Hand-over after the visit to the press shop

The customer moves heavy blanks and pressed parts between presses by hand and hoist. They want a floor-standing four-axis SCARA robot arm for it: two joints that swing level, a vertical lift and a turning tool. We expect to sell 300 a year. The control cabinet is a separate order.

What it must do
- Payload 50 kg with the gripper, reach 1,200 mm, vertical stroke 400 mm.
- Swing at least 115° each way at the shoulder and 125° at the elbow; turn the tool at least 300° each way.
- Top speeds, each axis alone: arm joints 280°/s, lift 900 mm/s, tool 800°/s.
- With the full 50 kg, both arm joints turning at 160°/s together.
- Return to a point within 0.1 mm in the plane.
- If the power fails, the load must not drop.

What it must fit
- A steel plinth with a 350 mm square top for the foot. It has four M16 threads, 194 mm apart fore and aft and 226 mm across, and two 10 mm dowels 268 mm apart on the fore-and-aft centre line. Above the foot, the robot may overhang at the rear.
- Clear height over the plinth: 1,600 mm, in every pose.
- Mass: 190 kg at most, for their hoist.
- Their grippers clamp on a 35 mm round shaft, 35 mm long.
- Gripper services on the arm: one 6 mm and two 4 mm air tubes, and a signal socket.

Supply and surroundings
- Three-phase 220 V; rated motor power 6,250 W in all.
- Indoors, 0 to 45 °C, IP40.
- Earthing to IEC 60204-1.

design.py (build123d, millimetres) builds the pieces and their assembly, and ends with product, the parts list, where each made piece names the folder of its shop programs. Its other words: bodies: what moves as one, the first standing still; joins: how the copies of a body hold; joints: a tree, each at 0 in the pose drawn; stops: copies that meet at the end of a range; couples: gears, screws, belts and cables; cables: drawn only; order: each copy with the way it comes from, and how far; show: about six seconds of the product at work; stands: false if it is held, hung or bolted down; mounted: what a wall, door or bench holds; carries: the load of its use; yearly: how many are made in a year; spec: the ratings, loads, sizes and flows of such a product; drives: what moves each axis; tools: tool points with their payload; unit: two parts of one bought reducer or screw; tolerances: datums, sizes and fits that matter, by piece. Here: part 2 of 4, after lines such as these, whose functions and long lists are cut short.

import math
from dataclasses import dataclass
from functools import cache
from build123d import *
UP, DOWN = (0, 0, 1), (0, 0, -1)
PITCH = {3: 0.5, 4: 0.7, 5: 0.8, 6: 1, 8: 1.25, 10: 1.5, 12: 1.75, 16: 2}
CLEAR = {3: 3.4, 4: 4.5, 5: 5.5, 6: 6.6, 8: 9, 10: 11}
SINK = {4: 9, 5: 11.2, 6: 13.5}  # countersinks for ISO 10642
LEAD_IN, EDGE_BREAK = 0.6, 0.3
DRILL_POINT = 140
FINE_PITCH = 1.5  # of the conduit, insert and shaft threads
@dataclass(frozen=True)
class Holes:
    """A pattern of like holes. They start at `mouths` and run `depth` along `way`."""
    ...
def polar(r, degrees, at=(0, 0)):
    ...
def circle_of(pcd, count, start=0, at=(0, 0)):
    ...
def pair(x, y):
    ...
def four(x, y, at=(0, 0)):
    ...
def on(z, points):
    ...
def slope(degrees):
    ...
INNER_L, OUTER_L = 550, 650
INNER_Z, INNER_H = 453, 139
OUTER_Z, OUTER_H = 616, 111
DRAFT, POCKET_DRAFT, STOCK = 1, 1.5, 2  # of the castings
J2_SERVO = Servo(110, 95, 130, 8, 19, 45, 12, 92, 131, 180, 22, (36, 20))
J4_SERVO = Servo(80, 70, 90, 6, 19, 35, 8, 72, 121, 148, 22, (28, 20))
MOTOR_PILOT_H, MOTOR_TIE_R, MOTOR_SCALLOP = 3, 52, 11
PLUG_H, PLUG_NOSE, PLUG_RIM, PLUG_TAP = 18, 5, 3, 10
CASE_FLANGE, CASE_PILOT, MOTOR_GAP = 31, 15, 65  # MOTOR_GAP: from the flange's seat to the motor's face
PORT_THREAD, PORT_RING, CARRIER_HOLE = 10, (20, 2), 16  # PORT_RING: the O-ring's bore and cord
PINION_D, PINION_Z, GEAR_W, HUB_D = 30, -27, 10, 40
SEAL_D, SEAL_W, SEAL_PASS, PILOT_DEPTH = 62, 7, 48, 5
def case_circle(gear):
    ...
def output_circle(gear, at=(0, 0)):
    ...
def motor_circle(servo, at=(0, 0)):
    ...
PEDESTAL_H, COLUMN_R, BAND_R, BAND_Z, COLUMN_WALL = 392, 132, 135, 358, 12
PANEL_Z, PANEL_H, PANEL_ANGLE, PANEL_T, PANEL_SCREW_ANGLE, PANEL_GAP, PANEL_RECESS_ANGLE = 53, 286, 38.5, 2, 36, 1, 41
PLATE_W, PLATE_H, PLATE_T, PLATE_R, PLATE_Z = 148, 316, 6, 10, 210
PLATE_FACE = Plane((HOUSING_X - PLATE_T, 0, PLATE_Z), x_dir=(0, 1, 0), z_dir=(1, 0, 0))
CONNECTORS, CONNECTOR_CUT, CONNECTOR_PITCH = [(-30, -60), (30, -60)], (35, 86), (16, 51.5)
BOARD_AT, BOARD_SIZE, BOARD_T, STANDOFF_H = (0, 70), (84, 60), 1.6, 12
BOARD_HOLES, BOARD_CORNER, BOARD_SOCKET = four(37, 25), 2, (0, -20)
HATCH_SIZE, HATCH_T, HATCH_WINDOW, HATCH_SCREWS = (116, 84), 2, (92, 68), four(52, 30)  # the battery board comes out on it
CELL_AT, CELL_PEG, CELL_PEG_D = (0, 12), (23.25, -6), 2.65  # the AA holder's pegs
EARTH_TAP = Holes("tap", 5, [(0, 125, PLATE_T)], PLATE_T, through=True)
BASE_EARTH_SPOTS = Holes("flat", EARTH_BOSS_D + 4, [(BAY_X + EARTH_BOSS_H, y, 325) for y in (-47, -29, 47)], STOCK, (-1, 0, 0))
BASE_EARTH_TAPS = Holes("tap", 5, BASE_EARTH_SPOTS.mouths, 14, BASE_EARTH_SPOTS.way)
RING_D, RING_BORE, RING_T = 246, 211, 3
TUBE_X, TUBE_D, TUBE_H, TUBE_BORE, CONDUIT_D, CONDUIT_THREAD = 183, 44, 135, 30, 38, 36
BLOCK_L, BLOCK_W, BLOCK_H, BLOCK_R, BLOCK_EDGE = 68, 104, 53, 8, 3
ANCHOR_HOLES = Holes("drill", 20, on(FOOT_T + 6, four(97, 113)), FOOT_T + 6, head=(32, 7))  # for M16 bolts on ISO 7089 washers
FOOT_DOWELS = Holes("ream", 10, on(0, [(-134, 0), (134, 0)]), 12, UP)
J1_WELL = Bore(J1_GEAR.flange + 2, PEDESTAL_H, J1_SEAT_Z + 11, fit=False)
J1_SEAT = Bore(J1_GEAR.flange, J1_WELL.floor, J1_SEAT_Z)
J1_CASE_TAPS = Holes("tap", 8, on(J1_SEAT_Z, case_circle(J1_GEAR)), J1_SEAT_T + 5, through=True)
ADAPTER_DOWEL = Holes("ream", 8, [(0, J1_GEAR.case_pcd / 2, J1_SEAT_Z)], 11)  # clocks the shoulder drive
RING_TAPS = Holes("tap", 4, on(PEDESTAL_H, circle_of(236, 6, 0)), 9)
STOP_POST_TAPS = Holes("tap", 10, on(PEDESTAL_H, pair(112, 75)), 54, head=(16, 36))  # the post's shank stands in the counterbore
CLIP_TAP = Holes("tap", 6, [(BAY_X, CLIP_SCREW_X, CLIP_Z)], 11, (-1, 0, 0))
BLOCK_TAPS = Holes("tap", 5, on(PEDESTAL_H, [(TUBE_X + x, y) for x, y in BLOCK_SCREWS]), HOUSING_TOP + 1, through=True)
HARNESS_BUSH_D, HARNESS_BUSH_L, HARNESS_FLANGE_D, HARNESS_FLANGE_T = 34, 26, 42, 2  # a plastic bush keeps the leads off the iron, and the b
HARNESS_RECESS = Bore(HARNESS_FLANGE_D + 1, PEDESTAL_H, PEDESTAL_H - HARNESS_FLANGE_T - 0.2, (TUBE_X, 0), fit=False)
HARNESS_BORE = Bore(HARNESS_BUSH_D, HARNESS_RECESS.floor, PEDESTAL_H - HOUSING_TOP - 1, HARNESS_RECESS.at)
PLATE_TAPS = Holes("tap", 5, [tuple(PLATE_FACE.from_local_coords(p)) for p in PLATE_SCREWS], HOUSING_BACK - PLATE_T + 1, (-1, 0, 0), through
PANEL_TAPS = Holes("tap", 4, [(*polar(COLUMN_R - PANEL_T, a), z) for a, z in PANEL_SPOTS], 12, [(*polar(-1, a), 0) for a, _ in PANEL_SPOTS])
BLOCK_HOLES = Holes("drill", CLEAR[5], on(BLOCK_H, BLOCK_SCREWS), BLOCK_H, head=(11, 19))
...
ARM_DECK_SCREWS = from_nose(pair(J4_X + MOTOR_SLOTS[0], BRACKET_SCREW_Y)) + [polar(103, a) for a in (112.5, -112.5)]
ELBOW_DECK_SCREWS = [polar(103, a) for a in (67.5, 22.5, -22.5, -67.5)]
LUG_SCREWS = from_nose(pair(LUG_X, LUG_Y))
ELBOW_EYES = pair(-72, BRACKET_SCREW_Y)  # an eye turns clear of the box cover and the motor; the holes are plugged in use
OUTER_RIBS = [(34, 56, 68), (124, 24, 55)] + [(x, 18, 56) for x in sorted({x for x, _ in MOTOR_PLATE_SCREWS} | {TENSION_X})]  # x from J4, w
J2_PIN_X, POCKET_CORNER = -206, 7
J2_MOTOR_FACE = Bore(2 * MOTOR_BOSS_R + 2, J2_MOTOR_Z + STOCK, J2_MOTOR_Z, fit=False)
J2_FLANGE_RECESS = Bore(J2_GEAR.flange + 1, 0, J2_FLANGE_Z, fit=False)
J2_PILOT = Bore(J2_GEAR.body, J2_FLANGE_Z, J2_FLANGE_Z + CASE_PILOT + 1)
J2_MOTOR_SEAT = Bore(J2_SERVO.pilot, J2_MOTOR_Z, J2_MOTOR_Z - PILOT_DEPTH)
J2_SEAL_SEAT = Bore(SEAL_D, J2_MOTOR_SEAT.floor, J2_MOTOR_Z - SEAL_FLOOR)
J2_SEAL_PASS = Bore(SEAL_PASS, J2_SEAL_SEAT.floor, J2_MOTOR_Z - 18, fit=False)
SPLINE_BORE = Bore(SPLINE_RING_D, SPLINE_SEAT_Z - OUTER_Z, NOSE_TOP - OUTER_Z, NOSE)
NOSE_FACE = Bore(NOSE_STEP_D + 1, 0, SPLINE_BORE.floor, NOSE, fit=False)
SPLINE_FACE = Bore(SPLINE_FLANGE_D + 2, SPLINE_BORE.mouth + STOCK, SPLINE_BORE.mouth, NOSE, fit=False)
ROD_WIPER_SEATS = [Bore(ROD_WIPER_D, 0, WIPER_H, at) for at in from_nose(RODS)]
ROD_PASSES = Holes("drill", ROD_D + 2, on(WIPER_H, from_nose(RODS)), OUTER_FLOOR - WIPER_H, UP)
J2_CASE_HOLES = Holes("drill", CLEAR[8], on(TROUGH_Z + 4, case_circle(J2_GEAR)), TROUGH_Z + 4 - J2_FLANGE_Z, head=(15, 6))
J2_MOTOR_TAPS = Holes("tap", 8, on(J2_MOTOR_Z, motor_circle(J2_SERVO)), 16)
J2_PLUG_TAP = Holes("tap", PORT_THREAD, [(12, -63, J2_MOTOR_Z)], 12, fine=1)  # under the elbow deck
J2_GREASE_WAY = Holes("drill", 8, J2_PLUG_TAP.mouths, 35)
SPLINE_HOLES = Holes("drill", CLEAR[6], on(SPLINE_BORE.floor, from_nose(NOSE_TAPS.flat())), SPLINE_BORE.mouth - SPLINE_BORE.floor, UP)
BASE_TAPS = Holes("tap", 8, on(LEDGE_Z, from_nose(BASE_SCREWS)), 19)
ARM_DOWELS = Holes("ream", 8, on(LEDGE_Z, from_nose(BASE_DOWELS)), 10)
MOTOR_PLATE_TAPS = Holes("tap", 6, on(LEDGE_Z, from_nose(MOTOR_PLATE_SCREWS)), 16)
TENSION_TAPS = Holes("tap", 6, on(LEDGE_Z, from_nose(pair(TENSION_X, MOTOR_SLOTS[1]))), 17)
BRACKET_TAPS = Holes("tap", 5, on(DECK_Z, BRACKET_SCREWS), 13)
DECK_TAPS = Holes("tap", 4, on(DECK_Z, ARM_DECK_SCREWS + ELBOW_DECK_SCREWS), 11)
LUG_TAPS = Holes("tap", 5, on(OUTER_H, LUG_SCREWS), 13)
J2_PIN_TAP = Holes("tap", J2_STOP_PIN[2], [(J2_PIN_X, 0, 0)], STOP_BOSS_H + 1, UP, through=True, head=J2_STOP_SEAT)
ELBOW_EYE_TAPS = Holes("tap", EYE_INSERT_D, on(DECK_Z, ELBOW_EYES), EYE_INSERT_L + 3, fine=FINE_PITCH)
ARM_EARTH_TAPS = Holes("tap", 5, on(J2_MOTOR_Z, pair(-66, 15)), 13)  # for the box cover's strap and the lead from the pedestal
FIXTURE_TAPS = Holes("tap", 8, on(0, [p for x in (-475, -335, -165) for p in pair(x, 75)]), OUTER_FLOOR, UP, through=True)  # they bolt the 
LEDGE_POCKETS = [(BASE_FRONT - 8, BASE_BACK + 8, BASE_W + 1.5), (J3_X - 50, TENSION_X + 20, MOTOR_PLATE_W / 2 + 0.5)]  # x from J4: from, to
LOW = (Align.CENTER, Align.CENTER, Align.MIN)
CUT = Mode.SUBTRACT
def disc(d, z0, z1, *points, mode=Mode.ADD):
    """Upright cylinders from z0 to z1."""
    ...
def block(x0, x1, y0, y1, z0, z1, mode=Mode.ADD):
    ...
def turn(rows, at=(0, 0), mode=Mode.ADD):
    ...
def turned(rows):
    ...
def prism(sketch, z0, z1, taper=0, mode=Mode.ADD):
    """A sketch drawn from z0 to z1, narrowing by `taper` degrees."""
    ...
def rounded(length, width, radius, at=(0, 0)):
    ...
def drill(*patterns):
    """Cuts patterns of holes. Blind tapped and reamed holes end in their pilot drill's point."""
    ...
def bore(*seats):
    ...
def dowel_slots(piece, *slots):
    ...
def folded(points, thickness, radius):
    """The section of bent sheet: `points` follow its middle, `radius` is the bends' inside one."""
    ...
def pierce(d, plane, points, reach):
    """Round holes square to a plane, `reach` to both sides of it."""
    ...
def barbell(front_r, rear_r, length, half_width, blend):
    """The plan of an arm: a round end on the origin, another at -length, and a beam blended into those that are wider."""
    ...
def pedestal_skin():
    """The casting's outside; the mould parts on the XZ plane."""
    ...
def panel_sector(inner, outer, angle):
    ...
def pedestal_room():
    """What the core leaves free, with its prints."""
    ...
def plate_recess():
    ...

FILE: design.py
def make_pedestal():
    with BuildPart() as pedestal:
        add(pedestal_skin())
        add(pedestal_room(), mode=CUT)
        extrude(PLATE_FACE * plate_recess(), 2 * PLATE_T, mode=CUT)
        bore(J1_WELL, J1_SEAT, HARNESS_RECESS, HARNESS_BORE)
        drill(ANCHOR_HOLES, FOOT_DOWELS, J1_CASE_TAPS, ADAPTER_DOWEL, RING_TAPS, STOP_POST_TAPS, BLOCK_TAPS, PLATE_TAPS, PANEL_TAPS, CLIP_TAP, BASE_EARTH_SPOTS, BASE_EARTH_TAPS)
    return pedestal.part


def make_top_ring():
    with BuildPart() as ring:
        disc(RING_D, 0, RING_T)
        disc(RING_BORE, 0, RING_T, mode=CUT)
        disc(CLEAR[4], 0, RING_T, *RING_TAPS.flat(), mode=CUT)
    return ring.part


def make_service_panel():
    with BuildPart() as panel:
        prism(panel_sector(COLUMN_R - PANEL_T, COLUMN_R, PANEL_ANGLE), 0, PANEL_H)
        for mouth, way in PANEL_TAPS.each():
            pierce(CLEAR[4], Plane(mouth - Vector(0, 0, PANEL_Z), z_dir=way), [(0, 0)], 2 * PANEL_T)
    return panel.part


def make_connector_plate():
    with BuildPart() as plate:
        with BuildSketch():
            RectangleRounded(PLATE_W, PLATE_H, PLATE_R)
            with Locations(*CONNECTORS):
                RectangleRounded(*CONNECTOR_CUT, 2, mode=CUT)  # size 16B bulkhead housing
            with Locations(BOARD_AT):
                RectangleRounded(*HATCH_WINDOW, 4, mode=CUT)
        extrude(amount=PLATE_T)
        drill(PLATE_HOLES, HATCH_TAPS, CONNECTOR_TAPS, REAR_AIR_TAPS, EARTH_TAP)
    return plate.part


def make_battery_hatch():
    with BuildPart() as hatch:
        prism(rounded(*HATCH_SIZE, 6), 0, HATCH_T)
        disc(CLEAR[4], 0, HATCH_T, *HATCH_SCREWS, mode=CUT)
        disc(STANDOFF_D, 0, HATCH_T, *BOARD_HOLES, mode=CUT)
    return hatch.part


def make_battery_board():
    with BuildPart() as board:
        with BuildSketch():
            RectangleRounded(*BOARD_SIZE, BOARD_CORNER)
            with Locations(*BOARD_HOLES):
                Circle(1.6, mode=CUT)
            with Locations(*[(CELL_AT[0] + side * CELL_PEG[0], CELL_AT[1] + side * CELL_PEG[1]) for side in (-1, 1)]):
                Circle(CELL_PEG_D / 2, mode=CUT)
        extrude(amount=BOARD_T)
    return board.part


def make_conduit_block():
    with BuildPart() as part:
        prism(rounded(BLOCK_L, BLOCK_W, BLOCK_R), 0, BLOCK_H)
        fillet(part.edges().group_by(Axis.Z)[-1], BLOCK_EDGE)
        disc(CONDUIT_THREAD - FINE_PITCH, 0, BLOCK_H, mode=CUT)
        drill(BLOCK_HOLES, BLOCK_THREAD)
    return part.part


def make_conduit_tube():
    relief, core, tip = TUBE_H - TUBE_THREAD_DEPTH, CONDUIT_THREAD - FINE_PITCH, TUBE_OUTSIDE[0][1]
    way = [(TUBE_BORE + 2 * TUBE_EDGE, relief - 4), (TUBE_BORE, relief - 4 - TUBE_EDGE), (TUBE_BORE, tip + TUBE_EDGE), (TUBE_BORE + 2 * TUBE_EDGE, tip)]
    with BuildPart() as tube:
        turn([*TUBE_OUTSIDE, (CONDUIT_THREAD, TUBE_H), (CONDUIT_THREAD, relief), (core, relief), (core, relief - 4), *way])
    return tube.part


def make_motor_adapter():
    with BuildPart() as adapter:
        turn(ADAPTER_OUTSIDE + ADAPTER_GEAR_SIDE + ADAPTER_MOTOR_SIDE[::-1])
        drill(ADAPTER_HOLES, ADAPTER_DOWEL_HOLE, J1_TIE_TAPS, J1_MOTOR_TAPS, J1_NIPPLE_TAP)
    return adapter.part


def stop_outside(d, high, thread, stud):
    """A stop from the tip of its stud to its head; the shoulder lies on z = 0."""
    root, relief = thread - 1.5 * PITCH[thread], 2 * PITCH[thread]
    return [(root - 0.2, -stud), (thread, -stud + 0.85 * PITCH[thread]), (thread, -relief), (root, -relief), (root, 0), (d, 0), (d, high - 0.8), (d - 1.6, high)]


def stop_boss(floor, x):
    """Leaves a stop pin's boss standing on an arm's floor, in the room that the core takes."""
    d = STOP_BOSS_D
    turn([(0, 0), (d + 14, 0), (d + 14, floor - 0.5), (d + 3, floor + 0.5, 4), (d, STOP_BOSS_H, 4), (0, STOP_BOSS_H)], (x, 0), CUT)


def stop_column(floor, ceiling, x):
    """Leaves a stop pin's boss standing between an arm's floor and its ceiling, so that both bear the pin's moment."""
    d = STOP_BOSS_D
    turn([(0, floor - 1), (d + 12, floor - 1), (d, floor + 5, 6), (d, ceiling - 5, 6), (d + 12, ceiling + 1), (0, ceiling + 1)], (x, 0), CUT)


def stop(size):
    _, high, _, stud = size
    with BuildPart() as pin:
        turn([(0, -stud), *stop_outside(*size), (0, high)])
        depth = STOP_SOCKET_DEPTH + 2
        turn([(0, high), (STOP_SOCKET, high), (STOP_SOCKET, high - depth), (0, high - depth - STOP_SOCKET / 2 / slope(DRILL_POINT / 2))], mode=CUT)
        with BuildSketch(Plane.XY.offset(high)):
            RegularPolygon(STOP_SOCKET / 2 + 0.05, 6, major_radius=False)
        extrude(amount=-STOP_SOCKET_DEPTH, mode=CUT)
    return pin.part


def make_stop_post():
    return stop(STOP_POST)


def make_shoulder_stop_pin():
    return stop(J1_STOP_PIN)


def make_stop_pin():
    return stop(J2_STOP_PIN)


# ---------------------------------------------------------------- inner arm


@cache
def inner_arm_skin():
    """The casting's outside, with stock on its two top pads; the mould parts at the widest line."""
    plan = barbell(ELBOW_R, SHOULDER_R, INNER_L, BEAM_W, BEAM_BLEND)
    top = INNER_H - PAD_H
    with BuildPart() as skin:
        prism(plan, INNER_PARTING, top, DRAFT)
        prism(plan, INNER_PARTING, 0, INNER_LEAN)
        fillet([edge for k in (0, -1) for edge in skin.faces().sort_by(Axis.Z)[k].edges()], INNER_EDGE)
        turn([(0, 1), (2 * NECK_R, 1), (2 * NECK_R - 2.2, -NECK_H, 1), (0, -NECK_H)])
        for r, at in ((SHOULDER_CAP_D / 2, (0, 0)), (ELBOW_PAD_R, ELBOW)):
            turn([(0, top - 1), (2 * r + 0.4, top - 1), (2 * r, INNER_H + STOCK), (0, INNER_H + STOCK)], at)
        rough = NECK_RECESS.floor - STOCK
        turn([(0, -NECK_H), (NECK_RECESS.d - 2 * STOCK, -NECK_H), (NECK_RECESS.d - 2 * STOCK - 1, rough, 3), (0, rough)], mode=CUT)
    return skin.part


@cache
def inner_arm_room():
    """What the core leaves free, with its two prints: bays between ring ribs, and a well in the neck."""
    ceiling, lean = INNER_H - PAD_H - INNER_WALL, (INNER_PARTING - INNER_WALL) * slope(INNER_LEAN)
    wide, shoulder, elbow = BEAM_W - INNER_WALL, 2 * (SHOULDER_R - INNER_WALL), 2 * (ELBOW_R - INNER_WALL)
    elbow_floor, elbow_ceiling, well = CAP_T + INNER_WALL, J2_BOLT_Z - STOCK, J1_BOLT_Z + STOCK
    ends = [-SHOULDER_R / 2, *INNER_RIBS, 30 - INNER_L]
    with BuildPart() as room:
        for near, far in zip(ends, ends[1:]):
            low, high = (elbow_floor + 0.5, elbow_ceiling - 1) if far == ends[-1] else (INNER_WALL, ceiling)
            with BuildPart() as bay:
                with BuildSketch(Plane.YZ.offset(near - RIB_T / 2)):
                    Polygon((lean - wide, low), (wide - lean, low), (wide, INNER_PARTING), (wide - 1.5, high), (1.5 - wide, high), (-wide, INNER_PARTING), align=None)
                extrude(amount=far - near + RIB_T)
                fillet([e for e in bay.edges() if abs(e.center().Z - INNER_PARTING) > 1], RIB_FILLET)
        extrude(Plane.YZ.offset(-SHOULDER_R / 2) * rounded(*RIB_WINDOW, 20, (0, INNER_H / 2)), INNER_L - SHOULDER_R, dir=(-1, 0, 0))
        stop_column(INNER_WALL, ceiling, INNER_RIBS[0])
        turn([(0, well), (2 * WELL_R - 2, well, 8), (2 * WELL_R, INNER_WALL + 1, 6), (shoulder - 2 * lean, INNER_WALL + 1, 5), (shoulder, INNER_PARTING), (shoulder - 3, ceiling + 0.5, RIB_FILLET), (SHOULDER_OPENING, ceiling + 0.5), (SHOULDER_OPENING, INNER_H + STOCK), (SHOULDER_OPENING - 6, INNER_H + 30), (0, INNER_H + 30)])
        turn([(0, -30), (ELBOW_OPENING - 6, -30), (ELBOW_OPENING, 0), (ELBOW_OPENING, elbow_floor), (elbow - 2 * lean, elbow_floor, RIB_FILLET), (elbow, INNER_PARTING), (elbow - 2, elbow_ceiling, 8), (0, elbow_ceiling)], ELBOW)
        for at in SHOULDER_EYE_TAPS.flat():
            turn([(0, INNER_H - EYE_BOSS_H), (2 * EYE_BOSS_R - 3, INNER_H - EYE_BOSS_H, 3), (2 * EYE_BOSS_R - 1, ceiling + 2), (0, ceiling + 2)], at, CUT)
    return room.part


def make_inner_arm():
    with BuildPart() as arm:
        add(inner_arm_skin())
        add(inner_arm_room(), mode=CUT)
        split(bisect_by=Plane.XY.offset(INNER_H), keep=Keep.BOTTOM)
        bore(NECK_RECESS, J1_SPIGOT, J2_SPIGOT, ELBOW_CAP_SEAT)
        dowel_slots(arm, J1_DOWEL_SLOT, J2_DOWEL_SLOT)
        drill(J1_OUT_HOLES, J1_OUT_SPOTS, J2_OUT_HOLES, J2_OUT_SPOTS, J1_JACK_TAPS, J2_JACK_TAPS, SHOULDER_CAP_TAPS, ELBOW_CAP_TAPS, J1_PIN_TAP)
        drill(J1_PORT, J1_PORT_SPOT, J2_PORT, J2_PORT_SPOT, SHOULDER_EYE_TAPS)
    return arm.part


def cap_holes(pcd):
    return Holes("drill", CLEAR[4], on(CAP_T, circle_of(pcd, 6, 30)), CAP_T, sink=SINK[4])


def cap(d, pcd):
    with BuildPart() as lid:
        disc(d, 0, CAP_T)
        drill(cap_holes(pcd))
    return lid.part


def make_shoulder_cap():
    return cap(SHOULDER_CAP_D, SHOULDER_CAP_PCD)


def make_elbow_cap():
    return cap(ELBOW_CAP_D, ELBOW_CAP_PCD)


# ---------------------------------------------------------------- outer arm


def outer_plan(inset):
    return barbell(OUTER_W - inset, OUTER_REAR_R - inset, OUTER_L, OUTER_W - inset, OUTER_BLEND + inset)


def outer_pocket(inset, boss_r, ribs=(), elbow_r=0):
    """The plan of one level of the arm's inside, clear of the bosses and ribs that rise through it."""
    with BuildSketch() as plan:
        add(outer_plan(inset))
        for x, y in LUG_SCREWS + BRACKET_SCREWS + ARM_DECK_SCREWS + ELBOW_DECK_SCREWS:
            with Locations(Location((x, y), math.degrees(math.atan2(y, x)) if x > -OUTER_W else math.copysign(90, y))):
                with Locations((20, 0)):
                    SlotCenterToCenter(40, 2 * boss_r, mode=CUT)
        for x, y in ELBOW_EYES:
            with Locations((x, y + math.copysign(20, y))):
                SlotCenterToCenter(40, 2 * EYE_BOSS_R + inset - OUTER_WALL, rotation=90, mode=CUT)
        for x, wide, tip in ribs:
            with Locations(*from_nose(pair(x, tip + 40))):
                RectangleRounded(wide, 80, 8, mode=CUT)
        if elbow_r:
            Circle(elbow_r, mode=CUT)
            Rectangle(OUTER_REAR_R + elbow_r / 2, 4 * OUTER_W, align=(Align.MIN, Align.CENTER), mode=CUT)
    face = plan.sketch.faces().sort_by(SortBy.AREA)[-1]
    return Face(face.outer_wire().offset_2d(-POCKET_CORNER).offset_2d(POCKET_CORNER))


@cache
def outer_arm_skin():
    """The casting's outside, with stock on the rim and the reducer's seats; the mould parts at the rim."""
    flange, pilot = J2_FLANGE_RECESS, J2_PILOT
    with BuildPart() as skin:
        prism(outer_plan(0), OUTER_H + STOCK, 0, DRAFT)
        fillet(skin.edges().group_by(Axis.Z)[0], OUTER_EDGE)
        turn([
            (0, 0), (flange.d - 2 * STOCK, 0), (flange.d - 2 * STOCK - 1.5, flange.floor - STOCK, 3), (pilot.d - 2 * STOCK, flange.floor - STOCK),
            (pilot.d - 2 * STOCK - 1.2, pilot.floor - STOCK, 3), (132, pilot.floor - STOCK), (130, J2_FLANGE_Z + 33, 3), (110, J2_FLANGE_Z + 33),
            (108, J2_SEAL_PASS.floor + 1, 3), (0, J2_SEAL_PASS.floor + 1),
        ], mode=CUT)
    return skin.part


@cache
def outer_arm_room():
    """What the core leaves free: a tub with a ledge, ribs and bosses, and a trough round the elbow's motor."""
    top, boss_top = OUTER_H + STOCK, J2_MOTOR_Z + STOCK
    levels = [(outer_pocket(OUTER_WALL, 7), LEDGE_Z + STOCK), (outer_pocket(OUTER_WALL + 1, 8, OUTER_RIBS, 108), OUTER_FLOOR)]
    with BuildPart() as room:
        for plan, floor in levels:
            with BuildPart() as level:
                prism(plan, top, floor, POCKET_DRAFT)
                fillet(level.edges().group_by(Axis.Z)[0], 3)
        turn([(0, TROUGH_Z), (192, TROUGH_Z, 3), (194, LEDGE_Z + 10), (0, LEDGE_Z + 10)])
        turn([(0, TROUGH_Z), (2 * MOTOR_BOSS_R + 7, TROUGH_Z), (2 * MOTOR_BOSS_R + 1.4, TROUGH_Z + 1, 2), (2 * MOTOR_BOSS_R - 1, boss_top), (0, boss_top)], mode=CUT)
        turn([(0, OUTER_FLOOR - 1), (SPLINE_FACE.d + 18, OUTER_FLOOR - 1), (SPLINE_FACE.d + 2, SPLINE_FACE.mouth), (0, SPLINE_FACE.mouth)], NOSE, CUT)
        stop_boss(OUTER_FLOOR, J2_PIN_X)
    return room.part


def deck_plan(inset):
    with BuildSketch() as plan:
        add(outer_plan(inset))
        with Locations((DECK_FRONT + inset - DECK_INSET, 0)):
            Rectangle(OUTER_L, 4 * OUTER_W, align=(Align.MAX, Align.CENTER), mode=CUT)
        fillet(plan.vertices().group_by(Axis.X)[0], DECK_CORNER)
    return plan.sketch


def ledge_pocket(x0, x1, half):
    return rounded(x1 - x0, 2 * half, 11, ((x0 + x1) / 2 - OUTER_L, 0))


def make_outer_arm():
    with BuildPart() as arm:
        add(outer_arm_skin())
        add(outer_arm_room(), mode=CUT)
        split(bisect_by=Plane.XY.offset(OUTER_H), keep=Keep.BOTTOM)
        prism(deck_plan(DECK_INSET), DECK_Z, OUTER_H, mode=CUT)
        for pocket in LEDGE_POCKETS:
            prism(ledge_pocket(*pocket), LEDGE_Z, OUTER_H, mode=CUT)
        bore(J2_MOTOR_FACE, J2_FLANGE_RECESS, J2_PILOT, J2_MOTOR_SEAT, J2_SEAL_SEAT, J2_SEAL_PASS, NOSE_FACE, SPLINE_FACE, SPLINE_BORE, *ROD_WIPER_SEATS)
        drill(ROD_PASSES, J2_CASE_HOLES, J2_MOTOR_TAPS, J2_PLUG_TAP, J2_GREASE_WAY, SPLINE_HOLES, BASE_TAPS, ARM_DOWELS, MOTOR_PLATE_TAPS, TENSION_TAPS, BRACKET_TAPS, DECK_TAPS, LUG_TAPS, J2_PIN_TAP, FIXTURE_TAPS)
        drill(ELBOW_EYE_TAPS, ARM_EARTH_TAPS)
    return arm.part


def deck_holes(points):
    return Holes("drill", CLEAR[4], on(DECK_T, points), DECK_T, sink=SINK[4])


def deck_half(side):
    """The deck ahead of the elbow (-1) or behind it (1); the two close round the motor."""
    with BuildSketch() as plan:
        add(deck_plan(DECK_INSET + DECK_GAP))
        with Locations((-side * (OUTER_L / 2 - DECK_GAP / 2), 0)):
            Rectangle(OUTER_L, 4 * OUTER_W, mode=CUT)
        RectangleRounded(J2_SERVO.frame + 1, J2_SERVO.frame + 1, 8, mode=CUT)
    return plan.sketch

def make_arm_deck():
    with BuildPart() as deck:
        prism(deck_half(-1), 0, DECK_T)
        chamfer(deck.edges().group_by(Axis.Z)[-1], EDGE_BREAK)
        prism(ledge_pocket(*DECK_WINDOW), 0, DECK_T, mode=CUT)  # leaves the slot screws and jack bolts free
        disc(CLEAR[5], 0, DECK_T, *BRACKET_SCREWS, mode=CUT)
        disc(CLINCH_HOLE[5], 0, DECK_T, *BOX_BACK_SCREWS, mode=CUT)
        disc(CLEAR[EYE_THREAD], 0, DECK_T, *ELBOW_EYES, mode=CUT)
        drill(deck_holes(ARM_DECK_SCREWS))
    return deck.part


def make_elbow_deck():
    (x, y), throat = GROMMET_AT, GROMMET_D / 2 - 0.5
    with BuildPart() as deck:
        prism(deck_half(1), 0, DECK_T)
        disc(GROMMET_D, 0, DECK_T, GROMMET_AT, mode=CUT)
        block(0, x, y - throat, y + throat, 0, DECK_T, CUT)  # the grommet slides in with its leads
        drill(deck_holes(ELBOW_DECK_SCREWS))
    return deck.part


# ---------------------------------------------------------------- nose and lift


def make_nose_flange():
    with BuildPart() as flange:
        turn(NOSE_OUTSIDE + NOSE_BORE + NOSE_RECESS[::-1])
        drill(NOSE_TAPS, GUIDE_TAPS)
    return flange.part


def make_shaft_collar():
    with BuildPart() as collar:
        turn([(SHAFT_COLLAR_D, 0), (SHAFT_COLLAR_D, SHAFT_COLLAR_H), *SHAFT_COLLAR_INSIDE])
    return collar.part


def wedge_plan(nose_r, corners, radius):
    """A round nose on the origin, with straight flanks that run to `corners` and their mirror images."""
    x, y = corners[0]
    touch = polar(nose_r, math.degrees(math.atan2(y, x) + math.acos(nose_r / math.hypot(x, y))))
    with BuildSketch() as plan:
        with BuildLine():
            FilletPolyline(touch, *corners, *[(x, -y) for x, y in corners[::-1]], (touch[0], -touch[1]), radius=radius)
            ThreePointArc((touch[0], -touch[1]), (-nose_r, 0), touch)
        make_face()
    return plan.sketch


def tie_plan():
    return wedge_plan(TIE_R, [(TIE_CORNER, TIE_W), (TIE_BACK, TIE_W)], 2)


def make_tie_plate():
    with BuildPart() as plate:
        prism(tie_plan(), 0, TIE_T)
        bore(TIE_SEAT, TIE_RELIEF, TIE_PASS, *TIE_ROD_SEATS)
        drill(TIE_HOLES)
    return plate.part


def make_guide_rod():
    with BuildPart() as rod:
        disc(ROD_D, 0, ROD_L)
        chamfer(rod.edges().filter_by(GeomType.CIRCLE), LEAD_IN)
        drill(ROD_TAPS)
    return rod.part


def carriage_plan():
    return wedge_plan(CARRIAGE_R, [(ROD_X - 16, ROD_Y + 16), (ROD_X + 16, ROD_Y + 16), (CARRIAGE_BACK, 66)], 8)


def buffer_steps():
    """The carriage's two rear corners, which are cut down for the upper buffers."""
    r = BUFFER_D / 2 + BUFFER_BULGE
    return [rounded(3 * r, 4 * r, r, (x + r / 2, y + math.copysign(r, y))) for x, y in BUFFERS]


def make_carriage():
    with BuildPart() as carriage:
        prism(carriage_plan(), 0, CARRIAGE_T)
        for step in buffer_steps():
            prism(step, BUFFER_STEP_Z, CARRIAGE_T, mode=CUT)
        bore(CARRIAGE_SEAT, CARRIAGE_PASS, NUT_SEAT, *CARRIAGE_ROD_SEATS)
        drill(CARRIAGE_ROD_HOLES, CARRIAGE_CAP_TAPS, NUT_TAPS)
    return carriage.part


def lift_base_plan():
    with BuildSketch() as plan:
        with Locations((BASE_FRONT, 0)):
            Rectangle(BASE_BACK - BASE_FRONT, 2 * BASE_W, align=(Align.MIN, Align.CENTER))
        Circle(SPLINE_FLANGE_D / 2 + 4, mode=CUT)  # room to lift the pulley out
        with Locations((BASE_BACK, 0)):
            RectangleRounded(64, 60, 12, mode=CUT)  # way for the brake lead
        fillet([v for v in plan.vertices() if abs(v.X - BASE_FRONT) < 0.01 or abs(v.X - BASE_BACK) < 0.01], 6)
    return plan.sketch


def make_lift_base():
    with BuildPart() as base:
        prism(lift_base_plan(), 0, BASE_T)
        bore(SCREW_SEAT, SCREW_PASS, *BUSH_SEATS)
        dowel_slots(base, BASE_DOWEL_SLOT)
        drill(BUSH_TAPS, SCREW_CAP_TAPS, LOWER_BUFFER_TAPS, BASE_HOLES, BASE_DOWEL_HOLE, BASE_POST_HOLES, BASE_POST_DOWELS, LIFT_JACK_TAPS)
    return base.part


def make_lift_post():
    with BuildPart() as post:
        Box(POST_A, POST_B, POST_H, align=LOW)
        drill(POST_TAPS, POST_DOWELS, POST_BACK_TAPS, POST_CLIP_TAPS)
    return post.part


def bridge_plan():
    back, (deep, wide) = BASE_BACK - 0.5, BRIDGE_NOTCH
    with BuildSketch() as plan:
        add(Pos(*SCREW_AT) * wedge_plan(BRIDGE_R, [(10, BRIDGE_W), (back - SCREW_AT[0], BRIDGE_W)], 4))
        with Locations((back, 0)):
            SlotOverall(2 * deep, wide, mode=CUT)
    return plan.sketch


def make_lift_bridge():
    with BuildPart() as bridge:
        prism(bridge_plan(), 0, BRIDGE_T)
        bore(BRIDGE_SEAT, BRIDGE_PASS)
        drill(BRIDGE_HOLES, BRIDGE_DOWELS, UPPER_BUFFER_TAPS, BRAKE_TAPS)
    return bridge.part


def bearing_cap_holes(size):
    return Holes("drill", CLEAR[5], on(BEARING_CAP_T, circle_of(size[2], 4, 45)), BEARING_CAP_T, sink=SINK[5])


def bearing_cap(size):
    with BuildPart() as ring:
        disc(size[0], 0, BEARING_CAP_T)
        disc(size[1], 0, BEARING_CAP_T, mode=CUT)
        drill(bearing_cap_holes(size))
    return ring.part


def make_screw_cap():
    return bearing_cap(SCREW_CAP)


def make_carriage_cap():
    return bearing_cap(CARRIAGE_CAP)


def motor_plate_plan():
    with BuildSketch() as plan:
        RectangleRounded(MOTOR_PLATE_L, MOTOR_PLATE_W, 6)
        with Locations(*four(*MOTOR_SLOTS)):
            SlotOverall(*MOTOR_SLOT, mode=CUT)
    return plan.sketch


def make_lift_motor_plate():
    with BuildPart() as plate:
        prism(motor_plate_plan(), 0, MOTOR_PLATE_T)
        bore(J3_MOTOR_SEAT)  # frame 80 servo
        drill(J3_MOTOR_TAPS)
    return plate.part


def make_roll_motor_plate():
    with BuildPart() as plate:
        prism(motor_plate_plan(), 0, MOTOR_PLATE_T)
        bore(GEARHEAD_SEAT, GEARHEAD_PASS)  # size 80 gearhead
        drill(GEARHEAD_HOLES, ROLL_JACK_TAPS)
    return plate.part


def make_tension_bar():
    with BuildPart() as bar:
        Box(TENSION_W, TENSION_L, MOTOR_PLATE_T, align=LOW)
        drill(TENSION_HOLES, TENSION_JACK_HOLES)
    return bar.part


# ---------------------------------------------------------------- hood and box cover


def hood_plan(half_width, length):
    with BuildSketch() as plan:
        Circle(half_width)
        Rectangle(length, 2 * half_width, align=(Align.MIN, Align.CENTER))
    return plan.sketch


def make_hood_shell():
    with BuildPart() as shell:
        prism(hood_plan(OUTER_W, HOOD_L), 0, HOOD_H)
        prism(hood_plan(LID_W, HOOD_L + 1), 0, HOOD_H, mode=CUT)
        rims = shell.faces().filter_by(Axis.Z) + shell.faces().group_by(Axis.X)[-1]
        chamfer([edge for edge in rims.edges() if edge.length > 2 * HOOD_T], EDGE_BREAK)
        pierce(CLEAR[4], Plane.XZ, HOOD_SCREWS, 2 * OUTER_W)
    return shell.part


def make_hood_back():
    x, y = HOOD_L - HOOD_BACK_T / 2, LID_W - HOOD_BACK_T / 2
    with BuildPart() as back:
        prism(folded([(HOOD_L - HOOD_FLANGE, -y), (x, -y), (x, y), (HOOD_L - HOOD_FLANGE, y)], HOOD_BACK_T, HOOD_BACK_T), 0, HOOD_H)
        chamfer([edge for edge in back.faces().filter_by(Axis.Z).edges() if abs(edge.length - HOOD_BACK_T) > 0.01], EDGE_BREAK)
        for side in (-1, 1):  # room for the lid's lip
            block(HOOD_L - HOOD_FLANGE - 1, HOOD_L - HOOD_FLANGE + LIP_L, side * (LID_W - 3), side * (LID_W + 1), HOOD_H - LIP_H - 0.3, HOOD_H + 1, CUT)
        pierce(CLINCH_HOLE[4], Plane.XZ, [(HOOD_ROW_X, z) for z in HOOD_ROW_Z], 2 * OUTER_W)
        pierce(CLEAR[4], Plane.YZ, HOOD_BACK_SCREWS, 2 * HOOD_L)
    return back.part


def hood_lid_plan(lip=0):
    step, narrow = HOOD_L - HOOD_FLANGE - 0.5 + lip, LID_W - HOOD_BACK_T - 0.2
    with BuildSketch() as plan:
        with BuildLine():
            flank = [(0, LID_W), (step - 6, LID_W), (step, narrow), (BASE_BACK - 2, narrow), (BASE_BACK, narrow - 2)]
            Polyline(*flank, *[(x, -y) for x, y in flank[::-1]])
            ThreePointArc((0, -LID_W), (-LID_W, 0), (0, LID_W))
        make_face()
    return plan.sketch


def hood_lid_pocket():
    with BuildSketch() as plan:
        add(hood_plan(LID_W - LID_RIM, BASE_BACK - LID_RIM))
        fillet(plan.vertices().group_by(Axis.X)[-1], 12)
    return plan.sketch


def make_hood_lid():
    with BuildPart() as lid:
        prism(hood_lid_plan(), 0, HOOD_LID_T)
        prism(hood_lid_plan(LIP_L), HOOD_LID_T - LIP_H, HOOD_LID_T)
        prism(hood_lid_pocket(), 0, HOOD_LID_T - LID_WEB, mode=CUT)
        drill(LID_SIDE_TAPS, LID_BACK_TAPS)
    return lid.part


def sheet_angle(wide, high):
    """An angle whose upright's outer face lies on y = 0."""
    extrude(Plane.YZ * folded([(-LUG_FOOT, LUG_T / 2), (-LUG_T / 2, LUG_T / 2), (-LUG_T / 2, high)], LUG_T, LUG_T), wide / 2, both=True)


def make_hood_lug():
    """Holds the hood's front down on the rim."""
    with BuildPart() as lug:
        sheet_angle(LUG_W, LUG_H)
        pierce(CLINCH_HOLE[4], Plane.XZ, [(0, HOOD_ROW_Z[0])], 2 * LUG_T)
        pierce(CLEAR[5], Plane.XY, [(0, LUG_Y - LID_W)], 2 * LUG_T)
    return lug.part


def make_box_wall():
    """One side of the box cover, with half of its front and the rear corner; the other side is the same piece upside down."""
    x, y = (BOX_L - BOX_T) / 2, (BOX_W - BOX_T) / 2
    with BuildPart() as wall:
        prism(folded([(-x, 0), (-x, y), (x, y), (x, NOTCH_W)], BOX_T, BOX_R - BOX_T), 0, BOX_LID_Z + BOX_LID_SPIGOT)
    return wall.part


def box_lid_spigot():
    return rounded(BOX_L - 2 * BOX_T - 0.4, BOX_W - 2 * BOX_T - 0.4, BOX_R - BOX_T)


def box_lid_pocket():
    x, length, width = BOX_POCKET
    return rounded(length, width, 12, (x, 0))


def box_lid_notch():
    return rounded(BOX_L / 2, 2 * NOTCH_W, NOTCH_R, (NOTCH_X + BOX_L / 4, 0))


def wing_recess():
    length = WING_END + NOTCH_R + 1 - NOTCH_X
    return rounded(length, 2 * WING_W, NOTCH_R, (NOTCH_X + length / 2, 0))


def make_box_lid():
    with BuildPart() as lid:
        prism(rounded(BOX_L, BOX_W, BOX_R), BOX_LID_SPIGOT, BOX_LID_T)
        fillet(lid.edges().group_by(Axis.Z)[-1], BOX_LID_EDGE)
        prism(box_lid_spigot(), 0, BOX_LID_SPIGOT)
        prism(box_lid_pocket(), 0, BOX_LID_T - LID_WEB, mode=CUT)
        prism(box_lid_notch(), 0, BOX_LID_T, mode=CUT)
        prism(wing_recess(), 0, WING_RECESS, mode=CUT)
        drill(BOX_LID_HOLES, LID_EARTH_TAP)
    return lid.part


def conduit_plate_plan(wings):
    """The pad that fills the lid's notch, with or without the wings that lie on the brackets."""
    front = NOTCH_X + COVER_GAP
    with BuildSketch() as plan:
        with Locations((front, 0)):
            Rectangle(BOX_BACK_X - front, 2 * (NOTCH_W - COVER_GAP), align=(Align.MIN, Align.CENTER))
            if wings:
                Rectangle(WING_END - front, 2 * (WING_W - COVER_GAP), align=(Align.MIN, Align.CENTER))
        fillet([v for v in plan.vertices() if v.X < BOX_BACK_X - 1], NOTCH_R)
    return plan.sketch


def make_conduit_plate():
    with BuildPart() as plate:
        prism(conduit_plate_plan(wings=True), 0, WING_T)
        prism(conduit_plate_plan(wings=False), WING_T, BOX_LID_T)
        drill(WING_HOLES, CONDUIT_TAP, SOCKET_TAP, TOP_AIR_TAPS, HANGER_TAPS, BOX_BACK_TAPS)
    return plate.part


def make_box_back():
    """Stands on the deck, props the conduit plate and closes the cover's rear slot."""
    with BuildPart() as back:
        sheet_angle(2 * (NOTCH_W - COVER_GAP), BOX_H)
        pierce(CLEAR[5], Plane.XY, [(x, -BOX_BACK_FOOT) for x in (-BOX_BACK_SCREW_Y, BOX_BACK_SCREW_Y)], 2 * LUG_T)
        pierce(CLEAR[4], Plane.XZ, [(y, BOX_LID_Z + z) for _, y, z in BOX_BACK_TAPS.mouths], 2 * LUG_T)
    return back.part


def make_box_bracket():
    """A channel whose web's outer face lies on y = 0."""
    mid, screw_y = BRACKET_T / 2, BRACKET_SCREW_Y - BRACKET_Y
    with BuildPart() as bracket:
        extrude(Plane.YZ * folded([(BRACKET_FLANGE, mid), (mid, mid), (mid, BOX_LID_Z - mid), (BRACKET_FLANGE, BOX_LID_Z - mid)], BRACKET_T, BRACKET_T), BRACKET_L / 2, both=True)
        for at in BRACKET_WINDOWS:
            extrude(Plane.XZ * rounded(*BRACKET_WINDOW, 15, at), 2 * BRACKET_T, both=True, mode=CUT)
        feet, tops, wings = ([(side * x, screw_y) for side in (-1, 1)] for x in (BRACKET_FOOT_X, BRACKET_TOP_X, WING_SCREW_X))
        pierce(CLEAR[5], Plane.XY, feet, 2 * BRACKET_T)
        pierce(DRIVER_HOLE, Plane.XY.offset(BOX_LID_Z), feet, 2 * BRACKET_T)
        pierce(CLINCH_HOLE[5], Plane.XY.offset(BOX_LID_Z), tops + wings, 2 * BRACKET_T)
    return bracket.part


def make_harness_bracket():
    """Hangs the upper clip under the conduit plate."""
    with BuildPart() as bracket:
        sheet_angle(HANGER_W, HANGER_H)
        pierce(CLINCH_HOLE[6], Plane.XZ, [(0, HANGER_NUT_Z)], 2 * LUG_T)
        pierce(CLEAR[5], Plane.XY, HANGER_SCREWS, 2 * LUG_T)
    return bracket.part


# ---------------------------------------------------------------- bought: fasteners

HEADS = {4: (7, 3), 5: (8.5, 4), 6: (10, 5), 8: (13, 6), 10: (16, 8)}  # ISO 4762: head, key
SMALL_KEYS = {3: 2, 4: 2.5, 5: 3, 6: 4}  # of button and countersunk heads
KEY_6, KEY_5 = (6, 20, 3.5, 2.8), (5, 16, 3, 2.3)  # DIN 6885: wide, long, deep in the shaft, deep in the hub
MOTOR_KEY_Z, GEARHEAD_KEY_Z, SCREW_KEY_Z, BRAKE_KEY_Z = 22, 30, -45, POST_H + BRIDGE_T + 10
JACK_HEAD = 3.5


def hexagon(flats, z0, z1, mode=Mode.ADD):
    with BuildSketch() as shape:
        RegularPolygon(flats / 2, 6, major_radius=False)
    prism(shape.sketch, z0, z1, mode=mode)


def shank(d, length):
    tip = min(0.12 * d, 0.6)
    return [(0, -length), (d - 2 * tip, -length), (d, tip - length)]


@cache
def cap_screw(d, length, washer=0):
    head, key = HEADS[d]
    with BuildPart() as screw:
        turn([*shank(d, length), (d, 0), (head, 0), (head, 0.9 * d), (0.9 * head, d), (0, d)])
        hexagon(key, 0.45 * d, d, CUT)
        if washer:
            disc(2 * d, -washer, 0)
    return screw.part


@cache
def button_screw(d, length, washer=0):
    with BuildPart() as screw:
        turn([*shank(d, length), (d, 0), (1.9 * d, 0), (1.9 * d, 0.08 * d), (1.72 * d, 0.22 * d), (0.78 * d, 0.55 * d), (0, 0.55 * d)])
        hexagon(SMALL_KEYS[d], 0.2 * d, d, CUT)
        if washer:
            disc(2 * d, -washer, 0)
    return screw.part


@cache
def sunk_screw(d, length):
    with BuildPart() as screw:
        turn([*shank(d, length), (d, -0.62 * d), (2.24 * d, 0), (0, 0)])
        hexagon(SMALL_KEYS[d], -0.44 * d, 0, CUT)
    return screw.part


def grub_screw(d, length):
    with BuildPart() as screw:
        turn([*shank(d, length), (d, 0), (0, 0)])
        hexagon(d / 2, -0.4 * d, 0, CUT)
    return screw.part


def make_eye_insert():
    """Its top lies on z = 0; its locking keys are left off."""
    return turned([(EYE_THREAD, 0), (EYE_INSERT_D, 0), *shank(EYE_INSERT_D, EYE_INSERT_L)[:0:-1], (EYE_THREAD, -EYE_INSERT_L)])


def make_jack_bolt():
    with BuildPart() as bolt:
        turn([*shank(5, 40), (5, 0), (0, 0)])
        hexagon(8, 0, JACK_HEAD)
    return bolt.part


def ring(outside, inside, z0, z1):
    return turned([(inside, z0), (outside, z0), (outside, z1), (inside, z1)])


def dowel(d, length):
    return turned([(0, 0), (0.8 * d, 0), (d, 0.1 * d), (d, length - 0.1 * d), (0.8 * d, length), (0, length)])


def clinch_nut(d, body, high=2):
    return turned([(d, -0.9), (CLINCH_HOLE[d], -0.9), (CLINCH_HOLE[d], 0), (body, 0), (body, high), (d, high)])


def locknut(thread, d, high):
    with BuildPart() as nut:
        turn([(thread, 0), (d - 7, 0), (d, 2), (d, high), (thread, high)])
        with PolarLocations(d / 2, 4):
            Box(4, 5, 2 * high, mode=CUT)
    return nut.part


def key_shape(size):
    with BuildPart() as key:
        with BuildSketch():
            SlotOverall(size[1], size[0])
        extrude(amount=size[0])
    return key.part


def key_place(size, shaft_d, z):
    return Plane((shaft_d / 2 - size[2], 0, z), x_dir=UP, z_dir=(1, 0, 0)).location


def shaft_keyway(size, shaft_d, z):
    add(key_place(size, shaft_d, z) * key_shape(size), mode=CUT)


def hub_keyway(size, bore_d, z0, z1):
    block(0, bore_d / 2 + size[3], -size[0] / 2, size[0] / 2, z0, z1, CUT)


def circlip(groove, thick, back, lug, lug_w, gap, hole):
    """DIN 471, sprung into its groove."""
    inner, across = groove / 2, (gap + lug_w) / 2
    with BuildPart() as clip:
        with BuildSketch() as flat:
            with Locations((0, 0.2 * back)):
                Circle(inner + 0.8 * back)
            with Locations((-across, -0.6 * inner), (across, -0.6 * inner)):
                Rectangle(lug_w, inner + lug, align=(Align.CENTER, Align.MAX))
            Circle(inner + lug, mode=Mode.INTERSECT)
            Circle(inner, mode=CUT)
            Rectangle(gap, inner + 2 * lug, align=(Align.CENTER, Align.MAX), mode=CUT)
            fillet(flat.vertices(), 0.15 * back)
            down = math.sqrt((inner + lug - hole) ** 2 - across**2)
            with Locations((-across, -down), (across, -down)):
                Circle(hole / 2, mode=CUT)  # for the pliers
        extrude(amount=thick)
    return clip.part


def make_grease_plug():
    with BuildPart() as plug:
        turn([*shank(10, 8), (10, 0), (14, 0), (14, 2.5), (13, 3), (0, 3)])
        hexagon(5, -2, 3, CUT)
    return plug.part


def make_grease_nipple():
    """DIN 71412 C; its head points along +x."""
    head = turned([(0, 0), (6, 0), (6, 5.5), (4.9, 6.9), (4.9, 8.3), (6.5, 9.3), (6.5, 10.4), (3.2, 13), (0, 13)])
    with BuildPart() as nipple:
        turn([*shank(PORT_THREAD, 5.5), (PORT_THREAD, 0), (0, 0)])
        with BuildSketch():
            RegularPolygon(5.5, 6, major_radius=False, rotation=30)
        extrude(amount=14)
        add(Pos(0, 0, 9) * Rot(0, 90, 0) * head)
        disc(2.5, -5.5, 9, mode=CUT)
    return nipple.part


# ---------------------------------------------------------------- bought: bearings, seals and buffers; ball rows are drawn as rings


def ball_row(pcd, ball, z, mode=Mode.ADD):
    with Locations((0, 0, z)):
        Torus(pcd / 2, ball / 2, mode=mode)


def bearing_rings(size):
    """The inner ring, and the outer ring with its balls and both seals."""
    inside, outside, wide = size
    pcd, ball, shoulder = (inside + outside) / 2, 0.28 * (outside - inside), 0.16 * (outside - inside)
    with BuildPart() as inner:
        add(ring(pcd - shoulder, inside, 0, wide))
        ball_row(pcd, ball + 0.06, wide / 2, CUT)
    with BuildPart() as outer:
        add(ring(outside, pcd + shoulder, 0, wide))
        chamfer([e for e in outer.edges().filter_by(GeomType.CIRCLE) if e.radius > outside / 2 - 0.1], 0.3)
        ball_row(pcd, ball, wide / 2)
        for z in (0.5, wide - 1.5):
            add(ring(pcd + shoulder + 1, pcd - shoulder + 0.1, z, z + 1))
    return inner.part, outer.part


def make_rod_bush():
    with BuildPart() as bush:
        prism(rounded(BUSH_FLANGE, BUSH_FLANGE, 5), 0, BUSH_FLANGE_T)
        turn([(0, 0), (BUSH_D - FIT, 0), (BUSH_D - FIT, BUSH_FLANGE_T - BUSH_L + 0.5), (BUSH_D - 1, BUSH_FLANGE_T - BUSH_L), (0, BUSH_FLANGE_T - BUSH_L)])
        disc(ROD_D + 0.04, -BUSH_L, BUSH_L, mode=CUT)
        drill(Holes("drill", CLEAR[4], on(BUSH_FLANGE_T, circle_of(BUSH_PCD, 4, 45)), BUSH_FLANGE_T, head=(7.5, 4)))
    return bush.part


def make_harness_bush():
    """Its flange's seat lies on z = 0."""
    end = HARNESS_FLANGE_T - HARNESS_BUSH_L
    return turned([(TUBE_BORE, end, 0.5), (HARNESS_BUSH_D - 1, end), (HARNESS_BUSH_D, end + 1), (HARNESS_BUSH_D, 0), (HARNESS_FLANGE_D, 0), (HARNESS_FLANGE_D, HARNESS_FLANGE_T), (TUBE_BORE, HARNESS_FLANGE_T, 0.5)])


def make_lip_seal():
    w = SEAL_W
    return turned([(HUB_D + 3, 0), (SEAL_D - 1.5, 0), (SEAL_D, 0.7), (SEAL_D, w - 0.7), (SEAL_D - 1.5, w), (SEAL_D - 6, w), (SEAL_D - 6, 2), (HUB_D + 4.2, 2), (HUB_D + 5, w - 1), (HUB_D + 3.2, w - 0.4), (HUB_D, 5)])


def wiper(d, outside):
    return turned([(d + 2, 0), (outside, 0), (outside, WIPER_H), (d + 3, WIPER_H), (d + 2, 2.5), (d, 1.2), (d, 0.6)])


def make_shaft_wiper():
    """Its four tongues run in the shaft's grooves."""
    with BuildPart() as seal:
        add(wiper(SHAFT_D, SHAFT_WIPER_D + SHAFT_WIPER_PRESS))
        disc(2 * GROOVE_R - 0.02, 0.3, 2, *GROOVES)
    return seal.part


def o_ring(inside, cord):
    with BuildPart() as seal:
        Torus((inside + cord) / 2, cord / 2)
    return seal.part


def make_buffer():
    return turned([*shank(BUFFER_STUD, 10), (BUFFER_STUD, 0), (BUFFER_D, 0), (BUFFER_D, BUFFER_H, 3), (0, BUFFER_H)])


def make_stop_bumper():
    """Its bore is stretched over the pin."""
    return turned([(BUMPER_BORE, 0), (BUMPER_D, 0), (BUMPER_D, BUMPER_H, 1), (BUMPER_BORE, BUMPER_H)])


def make_grommet():
    """The panel's outer face lies on z = 0. A thin web closes round the two leads."""
    with BuildPart() as grommet:
        add(turned([(15, -DECK_T - 2, 0.4), (25, -DECK_T - 2, 0.8), (25, -DECK_T, 0.8), (GROMMET_D, -DECK_T), (GROMMET_D, 0), (25, 0, 0.8), (25, 2, 0.8), (15, 2, 0.4)]))
        disc(16, -2.5, -1.5)
        for lead_d, y in ((8, 3), (6, -4)):
            disc(lead_d + 0.6, -2.5, -1.5, (0, y), mode=CUT)
    return grommet.part


def make_motor_seal():
    """Closes the gap between the elbow motor's flange and the decks. The motor's face lies on z = 0."""
    side, wall, top = J2_SERVO.frame, 5, DECK_Z - J2_MOTOR_Z
    with BuildPart() as seal:
        prism(rounded(side + 2 * wall, side + 2 * wall, 9 + wall), 6, top)
        prism(rounded(side, side, 9), 6, top, mode=CUT)
        disc(26.4, top - 2, top, GROMMET_AT, mode=CUT)  # room for the grommet's flange
    return seal.part


def make_shaft_plug():
    """Closes the hollow shaft's upper end, which lies on z = 0."""
    return turned([(0, -12), (SHAFT_BORE - 1, -12), (SHAFT_BORE, -11), (SHAFT_BORE, 0), (26, 0), (26, 2), (0, 2)])


# ---------------------------------------------------------------- bought: servo motors. The face lies on z = 0, the shaft points to +z


def servo_inside(servo):
    """Diameters of the stator's seat, the air gap and the bearings; z of the stator room's ends."""
    return round(0.8 * servo.frame), round(0.48 * servo.frame), 2 * servo.shaft + 9, -servo.flange - 4, 4 - servo.stator_end


def servo_box(servo):
    """The terminal box: x of its face, z of its middle."""
    return servo.frame / 2 + servo.socket, -round(2 * servo.stator_end / 3)


def plug_face(servo):
    """Where a motor's plug lies on its terminal box."""
    x, z = servo_box(servo)
    return Plane((x, 0, z), x_dir=UP, z_dir=(1, 0, 0)) if servo.plug_ahead else Plane((x - servo.socket / 2, -0.18 * servo.frame, z), x_dir=UP, z_dir=(0, -1, 0))


def plug_nose(size, play=0):
    """One corner is cut off, so that the plug goes in one way only."""
    long, wide = (side - 2 * (PLUG_RIM - play) for side in size)
    with BuildSketch() as nose:
        Rectangle(long, wide)
        chamfer(nose.vertices().sort_by_distance((long, wide, 0))[0], 2.5)
    return nose.sketch


def plug_socket(face, size):
    extrude(face * plug_nose(size, 0.2), PLUG_NOSE + 0.2, dir=-face.z_dir, mode=CUT)
    pierce(4, face, [(0, 0)], PLUG_NOSE + PLUG_TAP)


def lead_plug(size):
    """A keyed plug that one screw holds; its contacts are left off."""
    with BuildPart() as plug:
        prism(rounded(*size, 2), 0, PLUG_H)
        prism(plug_nose(size), 0, -PLUG_NOSE)
        disc(CLEAR[4], -PLUG_NOSE, PLUG_H, mode=CUT)
    return plug.part


def servo_housing(servo, closed_corners=False):
    a, (seat, _, bearing, front, rear) = servo.frame, servo_inside(servo)
    screws, (face, z) = motor_circle(servo), servo_box(servo)
    with BuildSketch() as reliefs:
        with PolarLocations(servo.pcd / 2 + 10, 4, 45):
            SlotCenterToCenter(20, HEADS[servo.screw][0] + 2)
    with BuildSketch() as scallops:
        with PolarLocations(MOTOR_TIE_R + 10, 4, 45):
            SlotCenterToCenter(20, MOTOR_SCALLOP)
    with BuildSketch() as ribs:
        with PolarLocations(a / 2, 4):
            with Locations(*[(0, side * k * a) for side in (-1, 1) for k in (0.23, 0.3)]):
                Rectangle(4, 2.5)
    with BuildSketch() as hood:
        Circle(0.42 * a)
        RectangleRounded(0.42 * a, 0.73 * a, 3, align=(Align.MIN, Align.CENTER))
        Rectangle(a, 0.73 * a, mode=Mode.INTERSECT)
    with BuildPart() as motor:
        prism(hood.sketch, -servo.bracket_end, -servo.length)
        with Locations(Location((0.42 * a, 0, -servo.length), (0, -20, 0))):
            Box(a / 2, a, 0.13 * a, mode=CUT)  # the encoder hood slopes to the rear
        prism(rounded(a, a, 9), 0, -servo.flange)
        prism(rounded(a - 2, a - 2, 9), -servo.flange, -servo.stator_end)
        prism(ribs.sketch, -servo.flange - 3, 7 - servo.stator_end, mode=CUT)
        prism(rounded(a, a, 9), -servo.stator_end, -servo.bracket_end)
        prism(reliefs.sketch, -servo.flange, -servo.stator_end if closed_corners else -servo.length, mode=CUT)
        if closed_corners:  # the four tie screws' heads stand on the rear bracket, in scallops of the encoder hood
            prism(scallops.sketch, -servo.bracket_end, -servo.length, mode=CUT)
            with Locations(*[Pos(x, y, -servo.bracket_end) * FLIP for x, y in circle_of(2 * MOTOR_TIE_R, 4, 45)]):
                add(cap_screw(4, 8))
        disc(CLEAR[servo.screw], 0, -servo.length, *screws, mode=CUT)
        disc(servo.pilot - FIT, 0, MOTOR_PILOT_H)
        extrude(Plane.YZ.offset(a / 2 - 2) * rounded(0.36 * a, 0.37 * a, 4, (0, z)), servo.socket + 2, dir=(1, 0, 0))
        plug_socket(plug_face(servo), servo.plug)
        turn([(0, MOTOR_PILOT_H), (servo.shaft + 4, MOTOR_PILOT_H), (servo.shaft + 4, front + 12), (bearing, front + 12), (bearing, front), (seat, front), (seat, rear), (bearing, rear), (bearing, rear - 12), (0.75 * seat, rear - 12), (0.75 * seat, 6 - servo.length), (0, 6 - servo.length)], mode=CUT)
    return motor.part


def servo_stator(servo):
    seat, gap, _, front, rear = servo_inside(servo)
    return turned([(gap + 6, front - 2, 2), (seat - 6, front - 2, 2), (seat - 6, front - 11), (seat, front - 11), (seat, rear + 11), (seat - 6, rear + 11), (seat - 6, rear + 2, 2), (gap + 6, rear + 2, 2), (gap + 6, rear + 11), (gap + 1, rear + 11), (gap + 1, front - 11), (gap + 6, front - 11)])

def servo_bearings(servo):
    _, _, bearing, front, rear = servo_inside(servo)
    with BuildPart() as bearings:
        for z in (front, rear - 12):
            add(ring(bearing, servo.shaft + 3.06, z, z + 12))
    return bearings.part


def servo_rotor(servo):
    """Shaft, magnets and the encoder's code disc."""
    _, gap, _, front, rear = servo_inside(servo)
    d, journal, code = servo.shaft - 0.02, servo.shaft + 3, 17 - servo.length
    with BuildPart() as rotor:
        turn([(0, servo.shaft_l), (d - 1, servo.shaft_l), (d, servo.shaft_l - 0.5), (d, 0), (journal, 0), (journal, front - 0.1), (journal + 6, front - 0.1), (journal + 6, front - 11), (gap, front - 11), (gap, rear + 11), (journal + 6, rear + 11), (journal + 6, rear + 0.1), (journal, rear + 0.1), (journal, rear - 13), (12, rear - 13), (12, code + 1), (36, code + 1), (36, code), (0, code)])
        shaft_keyway(KEY_6, servo.shaft, MOTOR_KEY_Z)
        disc(6, servo.shaft_l - 16, servo.shaft_l, mode=CUT)
    return rotor.part


def servo_encoder(servo):
    d, z = 0.75 * servo_inside(servo)[0], 6 - servo.length
    with BuildPart() as encoder:
        turn([(d - 6, z), (d, z), (d, z + 7), (0, z + 7), (0, z + 5.4), (d - 6, z + 5.4)])
        block(8, 18, -5, 5, z + 7, z + 10)  # reading head
    return encoder.part


def make_j4_motor_brake():
    seat, _, _, _, rear = servo_inside(J4_SERVO)
    return ring(0.75 * seat, 12.2, rear - 44, rear - 15)


def make_j2_motor_socket():
    return turned([(0, 0), (27, 0), (27, 14), (24, 16), (24, 23), (22, 25), (19, 25), (19, 8), (0, 8)])


# ---------------------------------------------------------------- bought: reducers. The flange's seat lies on z = 0, the output faces +z; teeth, pins and lobes are left off

O_RING_Z, O_RING_GROOVE, MAIN_BEARING_W = -7, 3.5, 12


def main_bearing_places(gear):
    return [1 - CASE_PILOT + 1, gear.case_end - 3 - MAIN_BEARING_W]


def disc_places(gear):
    """Where the two cycloid discs stand, and their thickness."""
    thick = (gear.case_end - 21) / 2
    return [2, 2.5 + thick], thick


def cycloid_case(gear, hole, ties=()):
    body, seat, (low, high) = gear.body - FIT, gear.body - 12, main_bearing_places(gear)
    below, above = O_RING_Z - O_RING_GROOVE / 2, O_RING_Z + O_RING_GROOVE / 2
    with BuildPart() as case:
        turn([
            (seat, -CASE_PILOT), (body - 1.2, -CASE_PILOT), (body, LEAD_IN - CASE_PILOT),
            (body, below), (gear.body - 5, below), (gear.body - 5, above), (body, above), (body, 0),
            (gear.flange - 1.2, 0), (gear.flange - FIT, LEAD_IN), (gear.flange - FIT, CASE_FLANGE), (body, CASE_FLANGE), (body, gear.case_end),
            (gear.carrier + 0.4, gear.case_end), (gear.carrier + 0.4, high + MAIN_BEARING_W), (seat, high + MAIN_BEARING_W), (seat, high),
            (seat - 12, high), (seat - 12, low + MAIN_BEARING_W), (seat, low + MAIN_BEARING_W),
        ])
        disc(hole, 0, CASE_FLANGE, *case_circle(gear), mode=CUT)
        for at in ties:
            disc(CLEAR[6], 0, CASE_FLANGE, at, mode=CUT)
    return case.part


def cycloid_bearing(gear):
    with BuildPart() as bearing:
        add(ring(gear.body - 12, gear.body - 22, 0, MAIN_BEARING_W))
        ball_row(gear.body - 26, 9.94, MAIN_BEARING_W / 2)
    return bearing.part


def cycloid_carrier(gear):
    race, under = gear.body - 36, gear.case_end - 18
    with BuildPart() as carrier:
        add(ring(race, 24, -CASE_PILOT, 1.5))
        turn([(0, under), (race, under), (race, gear.case_end - 2.8), (gear.carrier - FIT, gear.case_end - 2.8), (gear.carrier - FIT, gear.face - LEAD_IN), (gear.carrier - 1.2, gear.face), (0, gear.face)])
        disc(0.6 * gear.crank_r, 0, under, *circle_of(2 * gear.crank_r + 10, 3, 30))
        disc(16.1, -CASE_PILOT, under + 8, *circle_of(2 * gear.crank_r, 3, 90), mode=CUT)
        disc(10, gear.face - 18, gear.face, *output_circle(gear), mode=CUT)
        disc(8, gear.face - 10, gear.face, (CARRIER_DOWEL_X, 0), mode=CUT)
        disc(CARRIER_HOLE, under, gear.face, mode=CUT)
    return carrier.part


def cycloid_disc(gear):
    thick = disc_places(gear)[1]
    with BuildPart() as plate:
        add(ring(gear.body - 24.6, 24, 0, thick))
        disc(0.6 * gear.crank_r + 5, 0, thick, *circle_of(2 * gear.crank_r + 10, 3, 30), mode=CUT)
        disc(26, 0, thick, *circle_of(2 * gear.crank_r, 3, 90), mode=CUT)
    return plate.part


def cycloid_crank(gear):
    spur, under = 2 * gear.crank_r - PINION_D - 0.4, gear.case_end - 18
    return turned([(0, PINION_Z), (spur, PINION_Z), (spur, PINION_Z + GEAR_W), (16, PINION_Z + GEAR_W), (16, 2), (25.9, 2), (25.9, under - 0.5), (16, under - 0.5), (16, under + 7.5), (0, under + 7.5)])
